**Hand-over after the visit to the motor drive customer**

They build 5.5 to 7.5 kW motor drives for 380 to 480 V three-phase mains. Today the power stage is a field of separate transistors, and hand assembly costs them too much. They want one power module holding the mains rectifier, the brake chopper, the three-phase IGBT inverter and a temperature sensor. Gate drivers, capacitors and fuses stay on their board.

**Volume and price:** 200,000 a year, at a works cost below 18 euros.

**Electrical**
- Switches block 1200 V. Each motor phase carries 35 A peak.
- 2.5 kV AC for one minute between circuit and heat sink.
- At least 5 mm, through air and over surfaces, from bare leads to earthed metal, with any M5 screw head or washer up to 10 mm across.

**Heat:** the sink surface reaches 80 °C at full load. No chip may pass 150 °C.

**What it must fit**
- Heat sink: two tapped M5 holes 93 mm apart, tightened to 6 N·m.
- Circuit board: underside 17 mm above the sink, 1.6 mm thick, held to the module by four 2.5 mm screws at 93 x 32 mm.
- Solder holes: 1.8 mm, on a 3.81 mm grid. Two rows of 19 lie 41.91 mm apart. Two end columns lie 79.6 mm apart, with holes two, three and four steps either side of the centre line. We choose which holes to use, and they route to suit.
- Free floor between their capacitors: 120 x 50 mm.
- Mass up to 200 g, for their placing robot.

**Other needs**
- Later drives will use other holes of the same grid. They won't pay for new housing tools.
- Cabinets are dusty and sometimes damp.
- The housing must meet UL 94 V-0.

**Our means:** clean room with wire bonding, potting and vacuum soldering; machining, grinding, presses, moulding and furnaces. Suppliers cover die casting, extrusions, turned and headed parts, ceramics, plating, laser cutting and semiconductors. We have no etching line, and none is planned.

The designer's answer:

**What 35 A and two screws ask for**

The circuit needs seven IGBTs, seven fast diodes, six rectifier diodes and a thermistor. At 35 A peak and 4 kHz I estimate 28 W per inverter IGBT, 6 W per inverter diode, 10 W per rectifier diode and 1 W for the brake diode: 6 x 28 + 6 x 6 + 6 x 10 + 1 = 265 W. An M5 screw at 6 N·m pulls about 6 / (0.2 x 0.005) = 6,000 N.

**Getting the heat to a sink held at two points**

1. **A copper baseplate carries everything.** The alternative is a bare ceramic pressed on the sink by the housing. Heat from a 6 x 6 chip then reaches the paste over about 8 x 8 mm. With 0.1 mm of paste at 1 W/m·K that costs 28 x 0.1 / 0.064 = 44 K. A baseplate spreads it over the chip pair's whole cell, 12 x 10.5 mm: 34 x 0.1 / 0.126 = 27 K. The bare ceramic would also rely on creeping plastic for its pressure.

2. **The plate is 106.5 x 40 x 3 mm.** It weighs about 112 g, and the module about 180 g. A 4 mm plate adds 37 g and breaks the 200 g limit.

3. **It is rolled 0.4 mm convex towards the sink.** The ceramic shrinks less than copper after soldering and takes an estimated 0.2 to 0.38 mm out of the bow. A flat plate would end hollow under the chips, where no screw can press it down.

4. **The ceramic is alumina, 70 x 32 x 0.38 mm.** Under an IGBT it costs about 28 x 0.38 / (24 x 0.0436) = 10 K. Aluminium nitride would save some 9 K that we don't need, and the price aim rules it out. The test voltage stresses it to 2.5 x 1.41 / 0.38 = 9.3 kV/mm.

**Sixteen pieces of copper without etching**

5. **Tracks and pads are blanked from 0.3 mm foil.** A stencil sets them out before direct bonding at 1070 °C. A 0.3 mm foil on the back balances them against bow. Gaps are at least 0.8 mm, and copper stops 1 mm short of the ceramic's edge.

6. **The rectifier sits on the left, the inverter on the right.** One positive track carries the three upper IGBTs and their diodes. Three phase pads at 12 mm pitch carry the lower ones. The negative track runs along the far edge, within a 5.5 mm wire span of the lower chips. The brake chopper lies at the far edge, behind the rectifier.

7. **Wires are aluminium, ultrasonically bonded.** Each power lead has three of 0.5 mm, so 35 / 3 = 11.7 A a wire. An IGBT has four of 0.4 mm at 8.8 A, an inverter diode three. Gates get one of 0.3 mm. The total is 118.

**Fifty holes, 23 leads, one mould**

8. **Leads stand in the frame and are wired to the ceramic.** Soldering them upright on the ceramic would need one larger than the lead field, 79.6 x 41.9 mm. That is half as much ceramic again, and it would crowd the screws.

9. **One L-shaped copper pin serves all 23 places.** It is pressed into any of 50 seats, so a new pinout needs no new mould. Moulded-in pins would fix the pinout in the tool. The 1.15 x 0.8 mm tip measures 1.4 mm across its corners and enters the 1.8 mm hole. At 35 A its 4.8 mm length makes about 0.11 W.

10. **Each pin is held three ways.** Two barbs bite the seat. The 3 mm foot is gripped by a 2.94 mm pocket, so it stays still under the bonding tool. Its inner corners are cut off by 0.8 mm, clear of the wires. Square feet would overlap by 0.29 x 0.085 mm where the last hole of a row and the last hole of the end column beside it are both used. Cut, they stand 0.87 mm apart there, against 3.81 - 3 = 0.81 mm between neighbours in a row. The lid lies on a 2.9 mm wide stop.

11. **Within a row, leads at different power potentials stand at least three steps apart.** Between their stops that leaves 11.43 - 2.9 = 8.5 mm.

**Keeping 6,000 N out of the plastic**

12. **A steel bush takes each screw.** A 10 mm washer directly on plastic would press it with 6,000 / 54.8 = 109 MPa, and it would creep loose. The bush stands 0.3 mm proud of the recess floor. Its waist, 7.6 mm outside and 5.5 mm inside, carries 6,000 / 21.6 = 278 MPa. The copper under its flange sees 6,000 / 45.2 = 133 MPa.

13. **The bush also joins frame and plate.** It is moulded into the frame, and its tail is flared into a countersink, ending 0.3 mm above the sink face. Its flange stands 0.25 mm below the frame and so sets the glue line's least thickness.

**Damp, dust and the screw heads**

14. **Silicone gel covers chips and wires.** It is poured to 9 mm above the sink. The lid's pan leaves 1.2 mm of air for the gel to swell, though only 0.2 mm under the stub of its sprue. A neutral-curing silicone bead seals the frame, since an acetic grade would attack the copper.

15. **A raised collar stands between the end leads and each screw.** It rises 2.3 mm above the deck. A surface path from lead to screw head must climb over it or go round its ramped ends.

16. **Frame and lid are PBT with 30% glass, V-0 grade.** The frame is 107.5 x 45 mm. Four bosses carry the board at 17 mm.

**How each piece is made**

- Frame and lid: injection moulded, with drafted walls and no undercuts. The frame's corner blocks are cored from below.
- Baseplate: pierced, countersunk, blanked, rolled, nickel plated.
- Pins: progressive die, tin plated. Aluminium wire bonds poorly to tin, so the feet must be left bare or nickel plated; the model still shows tin all over. The inner bend radius is 0.65 mm.
- Bushes: cold headed, waist rolled, nickel plated. The tail stays soft for flaring.
- Tracks, pads, back foil: blanked, with rounded corners.
- Ceramic: tape cast, fired, edges ground to size.
- Bought: chips, thermistor, solder preform, bonding wire.

**Order of assembly**

1. Bond the foil and the tracks to the ceramic.
2. Stack plate, preform, substrate, chips and thermistor. Solder all in one vacuum reflow.
3. Bond the 0.4 mm wires while the substrate is open on all sides.
4. Press the pins into the frame.
5. Lay the seal bead, seat the frame, flare the bushes, cure.
6. Bond the 0.5 mm wires, then the gate wires.
7. Pour and cure the gel. Glue the lid's four pegs into their wells. Test.

**Check against the brief**

| Target | Verdict |
|---|---|
| Rectifier, chopper, inverter, sensor | Met |
| 1200 V, 35 A | The inverter's chips are rated for it; module to be tested |
| 2.5 kV for a minute | To be tested |
| 5 mm from leads to earthed metal | Not shown with tolerances: about 5.4 mm as drawn at a cap head on a plain and a spring washer, more at a pan head. The screw's 0.25 mm of play to each side and the moulding tolerances must still be taken off; if less than 5 mm is left, the collar must rise |
| Chips below 150 °C | To be tested; estimate 80 + 27 + 28 x 0.7 = 127 °C for an IGBT |
| Sink holes 93 apart, 6 N·m | Holes met: 5.5 mm bores, 93 mm apart. Torque not shown: 278 MPa in the bush's waist is more than soft C10C bears, so the waist's yield strength after rolling must be specified and measured, and the plate's temper too |
| Board at 17 mm, screws at 93 x 32 | Met with the screws tight |
| Solder holes | Met: tips end 3.5 mm above the board's underside |
| 120 x 50 mm | Met: 107.5 x 45 |
| 200 g | Met: about 180 |
| Other holes, no new housing tools | Met: there are 50 seats and 50 lid slots, and the one pin fits them all, at the corners too. The last lead of a row and the last lead of the end column beside it are only 5.3 mm apart at their stops, so they must share a power potential, like close neighbours in a row |
| Dust and damp | Gel and seal; to be tested |
| UL 94 V-0 | Met with a grade listed V-0 at 0.8 mm |
| 18 euros | Not costed. Alumina, stamped copper, one pin for all places and a single reflow serve it |
| 200,000 a year | Open: 118 wires a module make 23.6 million a year, so the bonder hours must be worked out, for the price as well |

**Trade-offs, some still open**

- After soldering, the plate may be only about 0.02 mm convex between the screws. Paste must fill what remains. That margin rests on an estimate, so the bow must be measured on soldered plates, and rolled deeper if any end hollow.
- Pin tips bend under a few newtons sideways, so modules ship in trays.
- The tightest wire passes the brake diode's rim with an estimated 0.5 mm of gel.
- The sensor pads lie only 0.8 mm from the negative track. The customer must treat that circuit as live. We have yet to ask whether their board allows it; if not, the pads need a wider gap.

design.py (build123d, millimetres) builds the pieces and their assembly, and ends with product, the parts list, where each made piece names the folder of its shop programs.

FILE: design.py
"""1200 V, 35 A power integrated module: rectifier, brake chopper, IGBT inverter and thermistor."""
from math import atan2, cos, degrees, radians, tan

from build123d import *

# Layers, in the middle of the baseplate
PLATE_T = 3
SOLDER_T, FOIL_T, CERAMIC_T = 0.4, 0.3, 0.38
CHIP_T = 0.25  # every chip, with the solder under it
FOIL_Z = PLATE_T + SOLDER_T
CERAMIC_Z = FOIL_Z + FOIL_T
TRACK_Z = CERAMIC_Z + CERAMIC_T
CHIP_Z = TRACK_Z + FOIL_T

# The housing's heights above the heat sink, with the screws tight
FRAME_Z, LEDGE_Z, KERB_Z, GEL_Z, REBATE_Z = 3.25, 5.5, 6.1, 9, 11
SKIRT_Z, RECESS_Z, DECK_Z, COLLAR_Z = 2.5, 6.5, 13, 15.3
RIM_Z, BOSS_Z, TIP_Z = 15.8, 17, 20.5
PLAY = 0.2

# Baseplate and bushes
PLATE_L, PLATE_W, PLATE_R = 106.5, 40, 2  # corner radius
# The baseplate is drawn as pre-bowed, 0.4 convex between the screws. Cooling with the substrate soldered on takes
# 0.2 to 0.38 of that out before the housing is fitted, and the screws pull the rest flat
BOW_R, BOW_ANGLE = 2500, 0.8  # an arc as long as the substrate, and the slope of the straight ends
HOUSING_Z = 0.45  # how far those ends lift the housing
SCREW_PITCH, SCREW_HOLE = 93, 5.5  # ISO 273 clearance holes for M5
HEAD_D, HEAD_T, BUSH_Z = 8.8, 1, 6.8
BARREL_D, FLANGE_D, FLANGE_T = 7.6, 10.6, 1.4  # the waist is work-hardened, the tail stays soft
SINK_D, SINK_ANGLE = 8.4, 82
TAIL_D, FLARE_Z = 7.2, 0.3  # the flare widens the tail by less than a tenth

# Pins, on the 0.15 inch board grid
GRID, ROW_SEATS, END_STEPS = 3.81, 19, (-4, -3, -2, 2, 3, 4)
ROW_Y, END_X = 5.5 * GRID, 39.8
PIN_T, TIP_W, POINT_W, POINT_L = 0.8, 1.15, 0.8, 1.2
SHOULDER_W, SHOULDER_Z, SHOULDER_CHAMFER = 2.1, 15.7, 0.2
STOP_W, STOP_Z = 2.9, 12  # the lid lies on this widening
BLADE_W, BARB_L = 2.5, 1
BARBS = (2.75, 9.1), (2.85, 10.6)  # width and height: the lower bites 0.05 a side, the upper 0.05 more
NECK_W, NECK_H, BEND_R = 1.7, 2.2, 0.65
FOOT_W, FOOT_FROM, FOOT_TO = 3, 1.7, 4.3
FOOT_CHAMFER = 0.8  # parts the feet where a row meets an end column

# Frame
LENGTH, WIDTH, KEY_CHAMFER = 107.5, 45, 2.5
WALL, DRAFT, EDGE_R = 1.6, 0.5, 0.3
RECESS_W, COLLAR_D, RAMP_X = 11.2, 12.9, 45.5
BOSS_D, BOSS_PITCH, BOSS_MOUTH = 6, 32, 2.5
BOSS_HOLE, BOSS_DEPTH, MOUTH_DEPTH, STUB_D = 2.1, 7, 1.2, 4.8  # for 2.5 mm self-tapping board screws
CORE_L, CORE_W, CORE_X, CORE_Y, CORE_CHAMFER = 10.2, 12.6, 46.8, 13.7, 1.2
SEAT_W, SEAT_T, THROAT_W, MOUTH_W = 2.7, 0.9, 1.9, 3  # at the deck; the draft closes the seat on the blade's lower end
POCKET_W = FOOT_W - 0.06  # grips the foot's edges beside the bonds
RIB_REACH, LEDGE_REACH, ROOM_R, CORNER_R = 1.4, 4.3, 1, 2.5  # inward from the pins
SEAL_W, KEY_REACH, KEY_W, KEY_H = 3, 3.2, 1.2, 0.4  # the glue line, and the groove that keys it

# Lid
RIM_OUT, RIM_W, RIM_R, NOTCH_D = 1.45, 3.2, 4.5, 13.4
GROOVE_W, GROOVE_H, SLOT_L, SLOT_W = 1.2, 0.3, 2.7, 1.2
TRAY_Z, PAN_Z, BLEND_R = 12.6, 11.8, 0.8
PAN_L, PAN_W, PAN_R = 70, 32.4, 2.5
DIMPLE_D, DIMPLE_H, LAND_D, LAND_H, PIP_D = 5.5, 0.4, 12, 0.05, 1.4
GUTTER_L, GUTTER_W, GUTTER_H = 73, 0.6, 0.25
WAIST_L, WAIST_W, FUNNEL_W, FUNNEL_H = 2.3, 1.1, 1.6, 0.6  # the slots' lower ends
SPIGOT_REACH, SPIGOT_CHAMFER, SPRUE_D = 0.85, 0.4, 4
PEG_D, PEG_REACH, PEG_Z, WELL_D, WELL_Z = 1.8, 0.8, 9.2, 2, 8.7  # four pegs, glued in blind wells clear of the pins

# Chips
IGBT, GATE_PAD, MOAT, GATE_OFF, EMITTER_OFF = (6, 6), 1.2, 0.1, 1.7, 0.8  # the emitter bonds keep off the guard rings at the rim
FAST_DIODE, BRAKE_DIODE, RECTIFIER = (3.4, 6), (3.2, 3.2), (5, 5)
THERMISTOR = (2, 1.25, 0.8)

# Substrate: pads, and where the chips lie
CERAMIC_L, CERAMIC_W, MARGIN, GAP, TRACK_R = 70, 32, 1, 0.8, 0.3
JOINT_R = 2  # round corners spare the solder under the back foil
CU_X, CU_Y = CERAMIC_L / 2 - MARGIN, CERAMIC_W / 2 - MARGIN
LEG_X, LEG_PITCH = 4.4, 12
LEGS = [(LEG_X + i * LEG_PITCH, hand) for i, hand in enumerate((1, 1, -1))]  # the gates of leg W face the end pins
IGBT_OFF, DIODE_OFF, UPPER_Y, LOWER_Y = 2.1, 3.4, -5.5, 5
PHASE_PAD, PHASE_Y = (LEG_PITCH - GAP, 9), 4
OUTPUT_PAD, OUTPUT_Y = (LEG_PITCH - GAP, 3.4), -13.3
MAINS_X, MAINS_Y, MAINS_PITCH = -26.5, -11.8, 9.4
MAINS_PAD, MAINS_XS = (MAINS_PITCH - GAP, 6.4), [MAINS_X + i * MAINS_PITCH for i in range(3)]
PLUS_OFF, PLUS_Y, MINUS_OFF = -2.9, -0.8, 1.4
BRAKE_PAD, BRAKE_PAD_X = (15.4, 7.2), -18.1
BRAKE_X, BRAKE_Y, BRAKE_DIODE_AT = -14, 11.4, (-28.7, 9.5)
SENSOR_PAD, SENSOR_X, SENSOR_Y = (3, 2), 7.5 * GRID, 14

# Substrate: the edges and outlines of the tracks
ARM_X, ARM_Y = -31.6, 12
MAINS_END, MAINS_HIGH = MAINS_X + MAINS_PAD[0] / 2, MAINS_Y + MAINS_PAD[1] / 2
N_END, N_LOW, N_HIGH, P_END, P_HIGH = -4.4, -7.8, -4.8, -6.8, 2.4
FEED_X, LINK_X, LINK_Y = -26.6, -2, 7
BAND_X, BAND_LOW, BAND_HIGH = -2.6, -10.8, -1.3
RETURN_X, RETURN_LOW, RETURN_HIGH = 24.3, 9.3, 12.2
TRACKS = {  # lugs of the mains and DC plus tracks reach round the arms to the corner pins
    "Mains track": [(-CU_X, -CU_Y), (MAINS_END, -CU_Y), (MAINS_END, MAINS_HIGH), (ARM_X + GAP, MAINS_HIGH),
                    (ARM_X + GAP, -ARM_Y - GAP), (-CU_X, -ARM_Y - GAP)],
    "Rectifier minus track": [(-CU_X, -ARM_Y), (ARM_X, -ARM_Y), (ARM_X, N_LOW), (N_END, N_LOW), (N_END, N_HIGH), (-CU_X, N_HIGH)],
    "Rectifier plus track": [(-CU_X, N_HIGH + GAP), (P_END, N_HIGH + GAP), (P_END, P_HIGH), (ARM_X, P_HIGH),
                             (ARM_X, ARM_Y), (-CU_X, ARM_Y)],
    "DC plus track": [(ARM_X + GAP, P_HIGH + GAP), (P_END + GAP, P_HIGH + GAP), (P_END + GAP, N_HIGH + GAP),
                      (BAND_X, N_HIGH + GAP), (BAND_X, BAND_LOW), (CU_X, BAND_LOW), (CU_X, BAND_HIGH), (LINK_X, BAND_HIGH),
                      (LINK_X, LINK_Y), (FEED_X, LINK_Y), (FEED_X, CU_Y), (-CU_X, CU_Y), (-CU_X, ARM_Y + GAP),
                      (ARM_X + GAP, ARM_Y + GAP)],
    "DC minus track": [(BRAKE_PAD_X + BRAKE_PAD[0] / 2 + GAP, LINK_Y + GAP), (LINK_X, LINK_Y + GAP), (LINK_X, RETURN_LOW),
                       (CU_X, RETURN_LOW), (CU_X, RETURN_HIGH), (RETURN_X, RETURN_HIGH), (RETURN_X, CU_Y),
                       (BRAKE_PAD_X + BRAKE_PAD[0] / 2 + GAP, CU_Y)],
}

# Bond wires
GATE_D, CHIP_D, HEAVY_D, WIRE_GAP, BOND_SQUASH = 0.3, 0.4, 0.5, 0.3, 0.03
CUT_END, HEEL, HEEL_R = 1, 1.3, 1.5  # in wire diameters: behind a bond's middle, before it, and the heel's radius
CROWN = 0.2  # radius of a loop's peak, as a part of its span
BOND_X, BOND_Y, ARM_BOND_Y, LUG_BOND_Y, W_BOND = CU_X - 1.4, CU_Y - 1.2, ARM_Y - 1.4, CU_Y - 1, (32.9, -13)
FOOT_RISE = HOUSING_Z + LEDGE_Z + PIN_T - CHIP_Z
STITCH_SPAN = 7
LOOPS = {  # the wire; then each loop's span, its rise from bond to bond, and the place and height of its peak
    "Chip wire": (CHIP_D, [(5.5, -CHIP_T, 3, 1.6)]),
    "Long chip wire": (HEAVY_D, [(9, -CHIP_T, 5, 2.4)]),
    "Stitch wire": (CHIP_D, [(STITCH_SPAN, CHIP_T, 3, 2), (6, -CHIP_T, 3.3, 1.7)]),
    "Pin wire": (HEAVY_D, [(4.2, FOOT_RISE, 2.2, 3.4)]),
    "Long pin wire": (HEAVY_D, [(6.8, FOOT_RISE, 3.8, 3.4)]),
    # Gate wires climb at nearly 60 degrees, so that they leave the chip well inside the gate pad
    "Gate wire": (GATE_D, [(5.3, FOOT_RISE - CHIP_T, 2.5, 3.4)]),
    "Upper gate wire": (GATE_D, [(12.6, FOOT_RISE - CHIP_T, 2.4, 3.2)]),
    "Long gate wire": (GATE_D, [(13.6, FOOT_RISE - CHIP_T, 2.4, 3.2)]),
}


def level(z):
    return Plane.XY.offset(z)


def down_from(z):
    return -level(z)


def seat(side, step):
    """A pin's place on the grid, its foot pointing inward."""
    x, y = (step - ROW_SEATS // 2) * GRID, step * GRID
    at, turn = {"near": ((x, -ROW_Y), 0), "far": ((x, ROW_Y), 180), "left": ((-END_X, y), -90), "right": ((END_X, y), 90)}[side]
    return Pos(*at) * Rot(Z=turn)


SEATS = [seat(side, i) for side in ("near", "far") for i in range(ROW_SEATS)]
SEATS += [seat(side, i) for side in ("left", "right") for i in END_STEPS]
PINOUT = {  # what each pin is for
    "near": {"L1": 0, "L2": 3, "L3": 6, "GU+": 9, "U": 10, "GV+": 13, "V": 14},
    "right": {"W": -3, "GW+": -2, "GW-": 2, "E": 3},
    "far": {"T2": 17, "T1": 16, "GV-": 11, "GU-": 10, "DC-": 9, "GB": 6, "B": 3, "DC+": 0},
    "left": {"P1": 3, "P2": 2, "N1": -2, "N2": -3},
}
PINS = {name: seat(side, step) for side, row in PINOUT.items() for name, step in row.items()}
SCREWS = [Rot(Z=turn) * Pos(SCREW_PITCH / 2, 0) for turn in (0, 180)]
HOUSING = Pos(Z=HOUSING_Z)
MAINS = ["Mains track-1", "Mains pad-1", "Mains pad-2"]


def inside_pins(reach, radius=ROOM_R):
    """Length, width and corner radius of a room that begins so far inside the pins."""
    return 2 * (END_X - reach), 2 * (ROW_Y - reach), radius


def band(reach, width):
    """A strip round such a room."""
    with BuildSketch() as strip:
        RectangleRounded(*inside_pins(reach - width, ROOM_R + width))
        RectangleRounded(*inside_pins(reach), mode=Mode.SUBTRACT)
    return strip.sketch


def frame_room():
    """The frame's inside: substrate window, room over the ledge, lid rebate, and T-shaped pin seats with pockets for the feet."""
    inward = (Align.CENTER, Align.MIN)
    with BuildPart() as slot:
        with BuildSketch(level(DECK_Z)):
            Rectangle(SEAT_W, SEAT_T)
            Rectangle(THROAT_W, FOOT_FROM, align=inward)
        extrude(amount=LEDGE_Z - DECK_Z)
        draft(slot.faces().filter_by(Axis.Z, reverse=True), level(DECK_Z), -DRAFT)
        with BuildSketch(down_from(DECK_Z)):
            Rectangle(MOUTH_W, SEAT_T)
        extrude(amount=DECK_Z - STOP_Z + PLAY, taper=DRAFT)
        with BuildSketch(level(LEDGE_Z)), Locations((0, FOOT_FROM - PLAY)):
            Rectangle(POCKET_W, FOOT_TO - FOOT_FROM + ROOM_R, align=inward)
        extrude(amount=KERB_Z - LEDGE_Z)
    with BuildPart() as room:
        for outline, top, floor in ((inside_pins(LEDGE_REACH), KERB_Z, SKIRT_Z), (inside_pins(RIB_REACH, CORNER_R), REBATE_Z, KERB_Z),
                                    (inside_pins(PIN_T / 2), DECK_Z, REBATE_Z)):
            with BuildSketch(down_from(top)):
                RectangleRounded(*outline)
            extrude(amount=top - floor, taper=DRAFT)
        with Locations(*SEATS):
            add(slot.part)
    return room.part


def frame_cores():
    """The hollows under the four corner blocks, each round the stub of a boss, and those under the lid's wells."""
    with BuildPart() as cores:
        with BuildSketch(level(FRAME_Z)):
            with GridLocations(2 * CORE_X, 2 * CORE_Y, 2, 2):
                RectangleRounded(CORE_L, CORE_W, WALL)
        extrude(amount=DECK_Z - WALL - FRAME_Z, taper=2 * DRAFT)
        chamfer(cores.edges().group_by(Axis.Z)[-1], CORE_CHAMFER)
        with BuildSketch(down_from(DECK_Z - WALL)):
            with GridLocations(SCREW_PITCH, BOSS_PITCH, 2, 2):
                Circle(STUB_D / 2)
        extrude(amount=DECK_Z + BOSS_DEPTH - BOSS_Z, taper=2 * DRAFT, mode=Mode.SUBTRACT)
        with BuildSketch(level(SKIRT_Z)), GridLocations(*inside_pins(PEG_REACH)[:2], 2, 2):
            Circle(WELL_D / 2)
        extrude(amount=WELL_Z - WALL - SKIRT_Z, taper=2 * DRAFT)
    return cores.part


def make_seal():  # a wet bead of neutral-curing silicone adhesive, 1.7 across, that the frame presses flat until its bushes land
    line, key, plate = band(LEDGE_REACH, SEAL_W), band(KEY_REACH, KEY_W), make_baseplate()
    with BuildPart() as seal:
        for shape, top in (line, FRAME_Z), (key, FRAME_Z + KEY_H):
            with BuildSketch(level(HOUSING_Z + top)):
                add(shape)
            extrude(amount=-PLATE_T / 2)
        add(plate, mode=Mode.SUBTRACT)
    return seal.part


def make_frame():
    with BuildPart() as collars:  # they lengthen the creepage from the end pins to the screws
        with BuildSketch(level(DECK_Z)):
            with Locations(*SCREWS):
                Circle(COLLAR_D / 2)
        extrude(amount=COLLAR_Z - DECK_Z, taper=DRAFT)
        with BuildSketch(Plane.XZ):
            with Locations((0, DECK_Z)):
                Trapezoid(2 * RAMP_X, COLLAR_Z - DECK_Z, 45, align=(Align.CENTER, Align.MIN))
        extrude(amount=COLLAR_D, both=True, mode=Mode.INTERSECT)
    hollows = [frame_room(), frame_cores(), *[place * make_bush() for place in SCREWS]]  # the bushes are moulded in
    with BuildPart() as frame:
        with BuildSketch(level(SKIRT_Z)):
            Rectangle(LENGTH, WIDTH)
        extrude(amount=DECK_Z - SKIRT_Z, taper=DRAFT)
        chamfer(frame.edges().group_by(Axis.Z)[-1].sort_by(Axis.X)[0], KEY_CHAMFER)  # tells the ends apart
        fillet(frame.edges().filter_by_position(Axis.Z, FRAME_Z, BOSS_Z), EDGE_R)
        add(collars.part)
        with BuildSketch(level(DECK_Z)):
            with GridLocations(SCREW_PITCH, BOSS_PITCH, 2, 2):
                Circle(BOSS_D / 2)
        extrude(amount=BOSS_Z - DECK_Z, taper=2 * DRAFT)
        fillet(frame.edges(Select.LAST).filter_by(GeomType.CIRCLE), EDGE_R)
        with BuildSketch(down_from(COLLAR_Z)):  # screw recesses
            with Locations(*SCREWS):
                SlotCenterPoint((RECESS_W, 0), (0, 0), RECESS_W)
        extrude(amount=COLLAR_Z - RECESS_Z, taper=DRAFT, mode=Mode.SUBTRACT)
        fillet(frame.edges().filter_by_position(Axis.Z, RECESS_Z - PLAY, RECESS_Z + PLAY)
               .filter_by(Plane.XY).sort_by(Axis.X)[1:-1], EDGE_R)
        with BuildSketch(level(SKIRT_Z)):  # step for the baseplate
            Rectangle(LENGTH, PLATE_W + 3 * PLAY)
        extrude(amount=FRAME_Z - SKIRT_Z, mode=Mode.SUBTRACT)
        with BuildSketch(level(FRAME_Z)):
            add(band(KEY_REACH, KEY_W))
        extrude(amount=KEY_H, mode=Mode.SUBTRACT)
        with Locations(level(BUSH_Z)), Locations(*SCREWS):
            Hole(TAIL_D / 2)
        add(hollows, mode=Mode.SUBTRACT)
        with Locations(level(BOSS_Z)), GridLocations(SCREW_PITCH, BOSS_PITCH, 2, 2):
            CounterBoreHole(BOSS_HOLE / 2, BOSS_MOUTH / 2, MOUTH_DEPTH, BOSS_DEPTH)
        with Locations(level(DECK_Z)), GridLocations(*inside_pins(PEG_REACH)[:2], 2, 2):
            Hole(WELL_D / 2, DECK_Z - WELL_Z)
    return frame.part


def make_lid():
    with BuildSketch() as outline:
        Rectangle(2 * (END_X + RIM_OUT), 2 * (ROW_Y + RIM_OUT))
        with Locations(*SCREWS):
            Circle(NOTCH_D / 2, mode=Mode.SUBTRACT)
        fillet(outline.vertices(), RIM_R)
    with BuildPart() as slot:  # a funnel catches the pin's tip, and the slot's ends lie on its stop
        for z, length, width in (DECK_Z, WAIST_L, FUNNEL_W), (DECK_Z + FUNNEL_H, WAIST_L, WAIST_W), (RIM_Z, SLOT_L, SLOT_W):
            with BuildSketch(level(z)):
                Rectangle(length, width)
        loft(ruled=True)
    with BuildPart() as pegs:
        with BuildSketch(level(DECK_Z)), GridLocations(*inside_pins(PEG_REACH)[:2], 2, 2):
            Circle(PEG_D / 2)
        extrude(amount=PEG_Z - DECK_Z)
        chamfer(pegs.edges().group_by(Axis.Z)[0], EDGE_R)
    with BuildPart() as lid:
        with BuildSketch(level(DECK_Z)):
            add(outline.sketch)
        extrude(amount=RIM_Z - DECK_Z, taper=DRAFT)
        with BuildSketch(down_from(DECK_Z)):  # spigot in the frame's rebate
            RectangleRounded(*inside_pins(SPIGOT_REACH))
        extrude(amount=DECK_Z - REBATE_Z, taper=DRAFT)
        chamfer(lid.edges().group_by(Axis.Z)[0], SPIGOT_CHAMFER)
        with BuildSketch(down_from(RIM_Z)):  # tray
            add(outline.sketch)
            offset(amount=-RIM_W)
        extrude(amount=RIM_Z - TRAY_Z, taper=2 * DRAFT, mode=Mode.SUBTRACT)
        fillet(lid.edges().group_by(Axis.Z)[-1] + lid.edges(Select.LAST).group_by(Axis.Z)[0], EDGE_R)
        for z, grow, mode in (REBATE_Z, WALL, Mode.ADD), (TRAY_Z, 0, Mode.SUBTRACT):  # sunken pan
            with BuildSketch(down_from(z)):
                RectangleRounded(PAN_L + grow, PAN_W + grow, PAN_R + grow / 2)
            extrude(amount=TRAY_Z - PAN_Z, taper=45, mode=mode)
        fillet(lid.edges(Select.LAST).filter_by(Plane.XY), BLEND_R)
        with BuildSketch(level(RIM_Z)):  # groove along the pins
            add(offset(outline.sketch, GROOVE_W / 2 - RIM_OUT, mode=Mode.PRIVATE))
            add(offset(outline.sketch, -GROOVE_W / 2 - RIM_OUT, mode=Mode.PRIVATE), mode=Mode.SUBTRACT)
        extrude(amount=-GROOVE_H, mode=Mode.SUBTRACT)
        with Locations(*SEATS):
            add(slot.part, mode=Mode.SUBTRACT)
        add(pegs.part)
        with BuildSketch(level(TRAY_Z - GUTTER_H)):  # gutters at the foot of the long walls
            with GridLocations(0, 2 * (ROW_Y + RIM_OUT - RIM_W) - GUTTER_W - PLAY, 1, 2):
                Rectangle(GUTTER_L, GUTTER_W)
        extrude(amount=GUTTER_H + EDGE_R, mode=Mode.SUBTRACT)
        with Locations(level(PAN_Z)):  # land, dimple and pip; the gate lies under them
            Hole(LAND_D / 2, LAND_H)
        with BuildSketch(down_from(PAN_Z)):
            Circle(DIMPLE_D / 2)
        extrude(amount=DIMPLE_H, taper=60, mode=Mode.SUBTRACT)
        with BuildSketch(level(PAN_Z - DIMPLE_H)):
            Circle(PIP_D / 2)
        extrude(amount=DIMPLE_H, taper=20)
        with BuildSketch(level(PEG_Z)):  # stub of the sprue
            Circle(SPRUE_D / 2)
        extrude(amount=PAN_Z - WALL - PEG_Z)
    return lid.part


def blade_edge():
    """Half width and height of the pin's upright, from neck to point."""
    edge = [(NECK_W, LEDGE_Z + NECK_H), (BLADE_W, LEDGE_Z + NECK_H)]
    for width, z in BARBS:
        edge += [(BLADE_W, z - BARB_L), (width, z - BARB_L / 2), (width, z), (BLADE_W, z)]
    edge += [(BLADE_W, STOP_Z), (STOP_W, STOP_Z), (STOP_W, DECK_Z), (SHOULDER_W, DECK_Z),
             (SHOULDER_W, SHOULDER_Z - SHOULDER_CHAMFER), (SHOULDER_W - 2 * SHOULDER_CHAMFER, SHOULDER_Z),
             (TIP_W, SHOULDER_Z), (TIP_W, TIP_Z - POINT_L), (POINT_W, TIP_Z)]
    return [(w / 2, z - LEDGE_Z) for w, z in edge]


def make_pin():
    with BuildPart() as pin:
        with BuildSketch(Plane.XZ):
            Polygon(*blade_edge(), *[(-x, z) for x, z in reversed(blade_edge())], align=None)
        extrude(amount=PIN_T / 2, both=True)
        with BuildLine(Plane.YZ):
            FilletPolyline((0, NECK_H), (0, PIN_T / 2), (FOOT_FROM, PIN_T / 2), radius=BEND_R + PIN_T / 2)
        with BuildSketch(level(NECK_H)):
            Rectangle(NECK_W, PIN_T)
        sweep()
        with Locations((0, FOOT_FROM)):
            Box(FOOT_W, FOOT_TO - FOOT_FROM, PIN_T, align=(Align.CENTER, Align.MIN, Align.MIN))
        chamfer(pin.edges().filter_by(Axis.Z).group_by(Axis.Y)[-1], FOOT_CHAMFER)
    return pin.part


def make_baseplate():
    slope = radians(BOW_ANGLE)
    apex = PLATE_T + BOW_R - BOW_R / cos(slope)  # where the top faces of the straight ends would meet
    with BuildPart() as plate:
        with BuildSketch(Plane.XZ):
            with BuildLine():
                ends = []
                for depth in 0, PLATE_T:
                    corners = [(x, apex - depth / cos(slope) + abs(x) * tan(slope)) for x in (-PLATE_L, 0, PLATE_L)]
                    FilletPolyline(*corners, radius=BOW_R + depth)
                    ends.append(corners[::2])
                for end in zip(*ends):
                    Line(*end)
            make_face()
        extrude(amount=PLATE_W, both=True)
        with BuildSketch(level(-PLATE_T)):
            RectangleRounded(PLATE_L, PLATE_W, PLATE_R)
        extrude(amount=3 * PLATE_T, mode=Mode.INTERSECT)
        with Locations(down_from(apex - PLATE_T + SCREW_PITCH / 2 * tan(slope) - PLAY)), Locations(*SCREWS):
            CounterSinkHole((TAIL_D + PLAY) / 2, sink_radius(-PLAY), counter_sink_angle=SINK_ANGLE)
    return plate.part


def sink_radius(z):
    """The countersink's radius so far above the baseplate's underside."""
    return SINK_D / 2 - z * tan(radians(SINK_ANGLE / 2))


def make_bush():
    """A spool that carries the screw's force past the plastic. Only its tail is formed after fitting, into the countersink."""
    bore, shank, flare = SCREW_HOLE / 2, TAIL_D / 2, sink_radius(FLARE_Z)
    knee = (SINK_D / 2 - shank) / tan(radians(SINK_ANGLE / 2))
    with BuildPart() as bush:
        with BuildSketch(Plane.XZ):
            Polygon((bore, knee), (flare - shank + bore, FLARE_Z), (flare, FLARE_Z), (shank, knee), *bush_spool(), align=None)
        revolve()
    return bush.part


def bush_spool():
    """Radius and height of the corners round the bush's flange, waist and head."""
    low, high = PLATE_T + FLANGE_T, BUSH_Z - HEAD_T
    return [(d / 2, z) for d, z in ((TAIL_D, PLATE_T), (FLANGE_D, PLATE_T), (FLANGE_D, low), (BARREL_D, low), (BARREL_D, high),
                                    (HEAD_D, high), (HEAD_D, BUSH_Z), (SCREW_HOLE, BUSH_Z))]


def make_pad(length, width, thickness=FOIL_T, radius=TRACK_R):
    with BuildPart() as pad:
        with BuildSketch():
            RectangleRounded(length, width, radius)
        extrude(amount=thickness)
    return pad.part


def make_solder():  # as melted between the bowed baseplate and the back foil
    plate = make_baseplate()
    with BuildPart() as solder:
        with BuildSketch(down_from(FOIL_Z)):
            RectangleRounded(2 * CU_X, 2 * CU_Y, JOINT_R)
        extrude(amount=2 * SOLDER_T)
        add(plate, mode=Mode.SUBTRACT)
    return solder.part


def make_track(name):  # pads and tracks are blanked and set out by a stencil, not etched after bonding
    with BuildPart() as track:
        with BuildSketch() as shape:
            Polygon(*TRACKS[name], align=None)
            fillet(shape.vertices(), TRACK_R)
        extrude(amount=FOIL_T)
    return track.part


def make_ceramic():
    return make_pad(CERAMIC_L, CERAMIC_W, CERAMIC_T)


def make_chip(length, width, thickness=CHIP_T, gate=False):
    with BuildPart() as chip:
        with BuildSketch():
            Rectangle(length, width)
        extrude(amount=thickness)
        if gate:  # a moat parts the gate pad from the emitter metal
            with BuildSketch(level(thickness)), Locations((-GATE_OFF, 0)):
                Rectangle(GATE_PAD + 2 * MOAT, GATE_PAD + 2 * MOAT)
                Rectangle(GATE_PAD, GATE_PAD, mode=Mode.SUBTRACT)
            extrude(amount=-thickness / 5, mode=Mode.SUBTRACT)
    return chip.part


def make_wire(name):
    """A wire as the wedge bonder lays it from the spool: bond, loop, bond, cut."""
    diameter, loops = LOOPS[name]
    x, z, heel, end = 0, diameter / 2, HEEL * diameter, CUT_END * diameter
    corners, radii = [(-end, z)], []
    for span, rise, peak_at, peak in loops:
        corners += [(x + heel, z), (x + peak_at, z + peak), (x + span - heel, z + rise)]
        radii += [HEEL_R * diameter, CROWN * span, HEEL_R * diameter]
        x, z = x + span, z + rise
    with BuildPart() as wire:
        with BuildLine(Plane.XZ):
            FilletPolyline(*corners, (x + end, z), radius=radii)
        with BuildSketch(Plane.YZ.offset(-end)), Locations((0, diameter / 2)):
            Circle(diameter / 2)
        sweep()
    return wire.part


def wiring():
    """For each kind of wire: the place of every copy, and the copies that it is bonded to."""
    wires = {name: [] for name in LOOPS}

    def bond(kind, ends, start, heading, count, z=CHIP_Z + CHIP_T):
        """Parallel wires, from a first bond at start."""
        pitch = LOOPS[kind][0] + WIRE_GAP
        for i in range(count):
            wires[kind].append((Pos(*start, z - BOND_SQUASH) * Rot(Z=heading) * Pos(0, (i - (count - 1) / 2) * pitch), ends))

    def to_pin(pin, copy, count=3, kind="Pin wire", start=None, z=CHIP_Z):
        """Wires to a pin's foot, from start or else from the nearest edge of the substrate."""
        foot = (PINS[pin] * Pos(0, (FOOT_FROM + FOOT_TO) / 2)).position
        x, y = start or (max(-BOND_X, min(foot.X, BOND_X)), max(-BOND_Y, min(foot.Y, BOND_Y)))
        ends = [copy, f"Pin-{list(PINS).index(pin) + 1}"]
        bond(kind, ends, (x, y), degrees(atan2(foot.Y - y, foot.X - x)), count, z)

    for n, (x, pad) in enumerate(zip(MAINS_XS, MAINS), 1):  # rectifier
        bond("Long chip wire", [f"Rectifier diode-{n}", pad], (x + PLUS_OFF, PLUS_Y), -90, 3)
        bond("Chip wire", [f"Rectifier diode-{n + 3}", "Rectifier minus track-1"], (x + MINUS_OFF, MAINS_Y), 90, 4)
    to_pin("L1", MAINS[0], start=(-BOND_X, -LUG_BOND_Y))
    to_pin("L2", MAINS[1], kind="Long pin wire", start=(MAINS_XS[1] + PLUS_OFF, MAINS_Y))
    to_pin("L3", MAINS[2], start=(MAINS_XS[2] + PLUS_OFF, -BOND_Y))
    for n, y in (1, ARM_BOND_Y), (2, 2 * GRID):
        to_pin(f"P{n}", "Rectifier plus track-1", start=(-BOND_X, y))
        to_pin(f"N{3 - n}", "Rectifier minus track-1", start=(-BOND_X, -y))
        to_pin(f"T{n}", f"Sensor pad-{n}", 1)
    for n, (phase, (x, hand)) in enumerate(zip("UVW", LEGS), 1):  # inverter
        for chip, off, count in ("IGBT", EMITTER_OFF - IGBT_OFF, 4), ("Fast diode", DIODE_OFF, 3):
            ends = [f"Output pad-{n}", f"{chip}-{n}", f"Phase pad-{n}"]
            bond("Stitch wire", ends, (x + hand * off, UPPER_Y - STITCH_SPAN), 90, count, z=CHIP_Z)
            bond("Chip wire", [f"{chip}-{n + 3}", "DC minus track-1"], (x + hand * off, LOWER_Y), 90, count)
        for sign, k, y, to_row in ("+", n, UPPER_Y, "Upper gate wire"), ("-", n + 3, LOWER_Y, "Long gate wire"):
            kind = to_row if hand > 0 else "Gate wire"
            to_pin(f"G{phase}{sign}", f"IGBT-{k}", 1, kind, (x - hand * (IGBT_OFF + GATE_OFF), y), CHIP_Z + CHIP_T)
        to_pin(phase, f"Output pad-{n}", start=None if hand > 0 else W_BOND)
    to_pin("DC+", "DC plus track-1", start=(-BOND_X, LUG_BOND_Y))
    to_pin("DC-", "DC minus track-1")
    to_pin("E", "DC minus track-1", 1)
    bond("Chip wire", ["IGBT-7", "DC minus track-1"], (BRAKE_X, BRAKE_Y - EMITTER_OFF), 0, 4)  # brake chopper
    bond("Chip wire", ["Brake diode-1", "Brake pad-1"], BRAKE_DIODE_AT, 0, 2)
    to_pin("GB", "IGBT-7", 1, "Gate wire", (BRAKE_X, BRAKE_Y + GATE_OFF), CHIP_Z + CHIP_T)
    to_pin("B", "Brake pad-1")
    return wires


WIRES = wiring()


def pattern():
    """The copper on the ceramic: each piece and its places."""
    return {
        **{name: (make_track(name), [Pos(Z=TRACK_Z)]) for name in TRACKS},
        "Mains pad": (make_pad(*MAINS_PAD), [Pos(x, MAINS_Y, TRACK_Z) for x in MAINS_XS[1:]]),
        "Phase pad": (make_pad(*PHASE_PAD), [Pos(x, PHASE_Y, TRACK_Z) for x, _ in LEGS]),
        "Output pad": (make_pad(*OUTPUT_PAD), [Pos(x, OUTPUT_Y, TRACK_Z) for x, _ in LEGS]),
        "Brake pad": (make_pad(*BRAKE_PAD), [Pos(BRAKE_PAD_X, BRAKE_Y, TRACK_Z)]),
        "Sensor pad": (make_pad(*SENSOR_PAD), [Pos(SENSOR_X + side * GRID / 2, SENSOR_Y, TRACK_Z) for side in (-1, 1)]),
    }


def circuit():
    """Every copy that the gel covers, in its place, by the name of its piece."""
    rows = (UPPER_Y, LOWER_Y)
    igbts = [Pos(x - hand * IGBT_OFF, y, CHIP_Z) * Rot(Z=90 - 90 * hand) for y in rows for x, hand in LEGS]
    bridge = [Pos(x + off, y, CHIP_Z) for off, y in ((PLUS_OFF, PLUS_Y), (MINUS_OFF, MAINS_Y)) for x in MAINS_XS]
    pieces = {
        "Solder preform": (make_solder(), [Pos()]),
        "Back foil": (make_pad(2 * CU_X, 2 * CU_Y, radius=JOINT_R), [Pos(Z=FOIL_Z)]),
        "Ceramic": (make_ceramic(), [Pos(Z=CERAMIC_Z)]),
        **pattern(),
        "IGBT": (make_chip(*IGBT, gate=True), igbts + [Pos(BRAKE_X, BRAKE_Y, CHIP_Z) * Rot(Z=-90)]),
        "Fast diode": (make_chip(*FAST_DIODE), [Pos(x + hand * DIODE_OFF, y, CHIP_Z) for y in rows for x, hand in LEGS]),
        "Brake diode": (make_chip(*BRAKE_DIODE), [Pos(*BRAKE_DIODE_AT, CHIP_Z)]),
        "Rectifier diode": (make_chip(*RECTIFIER), bridge),
        "Thermistor": (make_chip(*THERMISTOR), [Pos(SENSOR_X, SENSOR_Y, CHIP_Z)]),
        "Pin": (make_pin(), [HOUSING * Pos(Z=LEDGE_Z) * place for place in PINS.values()]),
        **{name: (make_wire(name), [place for place, _ in WIRES[name]]) for name in LOOPS},
    }
    return {name: [place * piece for place in places] for name, (piece, places) in pieces.items()}


def make_gel():
    room, plate, covered = HOUSING * frame_room(), make_baseplate(), circuit()
    with BuildPart() as gel:
        add(room)
        split(bisect_by=level(HOUSING_Z + GEL_Z), keep=Keep.BOTTOM)
        add(plate, mode=Mode.SUBTRACT)
        add([copy for copies in covered.values() for copy in copies], mode=Mode.SUBTRACT)
    return gel.solids().sort_by(SortBy.VOLUME)[-1]


if __name__ == "__main__":
    inside, bush = circuit(), make_bush()
    assembly = Compound(children=[
        Location((0, 0, HOUSING_Z)) * make_frame(),  # Frame-1
        Location((0, 0, HOUSING_Z)) * make_lid(),  # Lid-1
        Location((0, 0, 0)) * make_baseplate(),  # Baseplate-1
        Location((0, 0, 0)) * make_seal(),  # Seal-1
        Location((0, 0, 0)) * make_gel(),  # Gel-1
        *[HOUSING * place * bush for place in SCREWS],  # Bush
        *inside["Pin"],  # Pin
        *inside["Solder preform"],  # Solder preform
        *inside["Back foil"],  # Back foil
        *inside["Ceramic"],  # Ceramic
        *inside["Mains track"],  # Mains track
        *inside["Rectifier minus track"],  # Rectifier minus track
        *inside["Rectifier plus track"],  # Rectifier plus track
        *inside["DC plus track"],  # DC plus track
        *inside["DC minus track"],  # DC minus track
        *inside["Mains pad"],  # Mains pad
        *inside["Phase pad"],  # Phase pad
        *inside["Output pad"],  # Output pad
        *inside["Brake pad"],  # Brake pad
        *inside["Sensor pad"],  # Sensor pad
        *inside["IGBT"],  # IGBT
        *inside["Fast diode"],  # Fast diode
        *inside["Brake diode"],  # Brake diode
        *inside["Rectifier diode"],  # Rectifier diode
        *inside["Thermistor"],  # Thermistor
        *inside["Chip wire"],  # Chip wire
        *inside["Long chip wire"],  # Long chip wire
        *inside["Stitch wire"],  # Stitch wire
        *inside["Pin wire"],  # Pin wire
        *inside["Long pin wire"],  # Long pin wire
        *inside["Gate wire"],  # Gate wire
        *inside["Upper gate wire"],  # Upper gate wire
        *inside["Long gate wire"],  # Long gate wire
    ])

    def copies(*names):
        return [f"{name}-{i + 1}" for name in names for i in range(len(inside[name]))]

    def put(names, way=1):
        return {"put": names, "from": [0, 0, way], "travel": 25}

    def made(names, material, finish, **more):
        return {name: {"folder": name.lower().replace(" ", "_"), "material": material, "finish": finish, **more} for name in names}

    def die(name, grams):
        return {"bought": name, "material": "aluminium-metallised silicon", "finish": "dark grey", "grams": grams}

    def spooled(name):
        diameter, loops = LOOPS[name]
        return {"bought": f"aluminium bonding wire {diameter}, from the spool, span {sum(loop[0] for loop in loops)}",
                "material": "aluminium 1350", "finish": "aluminium", "grams": round(inside[name][0].volume * 0.0027, 4)}

    def bonded(*names):  # the bonder finds each chip and foot by camera, and draws the loops between them
        return {"put": copies(*names), "in_place": "bonded"}

    copper = [*TRACKS, "Mains pad", "Phase pad", "Output pad", "Brake pad", "Sensor pad"]
    inverter = ["DC plus track-1"] * 3 + copies("Phase pad")
    chip_seats = {"IGBT": inverter + ["Brake pad-1"], "Fast diode": inverter, "Brake diode": ["DC plus track-1"],
                  "Rectifier diode": ["Rectifier plus track-1"] * 3 + MAINS}
    product = {
        "name": "1200 V 35 A IGBT power integrated module",
        "yearly": 200000,
        "part_of": "motor drive",
        "stands": False,
        "mounted": ["Baseplate-1"],  # on the drive's earthed heat sink; screws, fuses and guard belong to the drive
        "pieces": {
            **made(["Frame", "Lid"], "PBT-GF30 V0", "#e6e7e6 plastic"),
            **made(["Baseplate"], "copper ETP", "nickel"),
            **made(["Bush"], "cold-heading steel C10C", "nickel", set=True),
            **made(["Pin"], "copper ETP", "tin"),
            **made(["Seal"], "silicone", "grey rubber"),
            **made(["Gel"], "silicone gel", "clear"),
            **made(["Ceramic"], "ceramic Al2O3", "white ceramic"),
            **made(["Back foil", *copper], "copper ETP", "copper"),
            **{name: spooled(name) for name in LOOPS},
            "IGBT": die("IGBT chip 1200 V 35 A, 6 x 6, 28 W", 0.03),  # losses at 35 A peak and 4 kHz
            "Fast diode": die("fast diode chip 1200 V 35 A, 3.4 x 6, 6 W", 0.02),
            "Brake diode": die("fast diode chip 1200 V 15 A, 3.2 x 3.2, 1 W", 0.01),
            "Rectifier diode": die("rectifier diode chip 1600 V 35 A, 5 x 5, 10 W", 0.02),
            "Thermistor": {"bought": "NTC thermistor 0805, 5 kohm, B 3375 K", "finish": "black", "grams": 0.01},
            "Solder preform": {"bought": "solder preform SnAg3.5, 68 x 30 x 0.3", "material": "tin-silver solder", "finish": "tin", "grams": 4.7},
        },
        "joins": [
            *[[copy, "Ceramic-1", "braze"] for copy in copies("Back foil", *copper)],  # direct bond by the copper-oxygen eutectic at 1070 C
            *[[*pair, "solder"] for name, seats in chip_seats.items() for pair in zip(copies(name), seats)],  # one reflow for all
            *[["Thermistor-1", pad, "solder"] for pad in copies("Sensor pad")],
            ["Solder preform-1", "Back foil-1", "solder"], ["Solder preform-1", "Baseplate-1", "solder"],
            *[[copy, end, "weld"] for name in LOOPS  # cold ultrasonic wedge bonds, nothing melts
              for copy, (_, ends) in zip(copies(name), WIRES[name]) for end in ends],
            *[[pin, "Frame-1", "press"] for pin in copies("Pin")],
            *[[f"Bush-{n}", *held] for n in (1, 2) for held in (("Baseplate-1", "stake"), ("Frame-1", "overmould"))],
            ["Seal-1", "Frame-1", "glue"], ["Seal-1", "Baseplate-1", "glue"], ["Lid-1", "Frame-1", "glue"],  # neutral-curing silicone adhesive
            ["Gel-1", "Frame-1", "glue"],  # it sticks by itself
        ],
        "order": [
            {"group": "substrate", "steps": [{"put": ["Back foil-1"]}, put(["Ceramic-1"]), put(copies(*copper))]},
            {"put": ["Baseplate-1"]}, put(["Solder preform-1"]), put(["@substrate"]), put(copies(*chip_seats, "Thermistor")),
            bonded("Chip wire", "Stitch wire"),
            {"group": "housing", "steps": [{"put": ["Bush-1", "Bush-2"]}, put(["Frame-1"]), put(copies("Pin"))]},
            {"put": ["Seal-1"], "in_place": "poured"}, put(["@housing"]),
            bonded("Long chip wire", "Pin wire", "Long pin wire"), bonded("Gate wire", "Upper gate wire", "Long gate wire"),
            {"put": ["Gel-1"], "in_place": "poured"}, put(["Lid-1"]),
        ],
        "spec": {"size": [LENGTH, WIDTH, HOUSING_Z + TIP_Z], "grams": 180,
                 "volts": 1200, "amps": 35, "hz": 50,  # volts that a switch blocks; the supply is 380 to 480 V
                 "ka": 0.13,  # an IGBT's short-circuit current, for 10 microseconds
                 "watts_lost": 265, "cooling": "baseplate on a heat sink, with thermal paste", "ip": 0,
                 "mates": [["Baseplate-1", "holes 93"], ["Frame-1", "board bosses 93 x 32"], ["Pin-1", "solder pin, 3.81 grid"]],
                 "loads": [{"on": f"Bush-{n}", "newtons": 6000, "way": [0, 0, -1]} for n in (1, 2)],  # M5 at 6 N m
                 "swap": {"pull": [0, 0, 1], "grip": "Frame-1", "live": False, "tools": True,
                          "release": "screws"}},  # the pins are unsoldered as well
    }
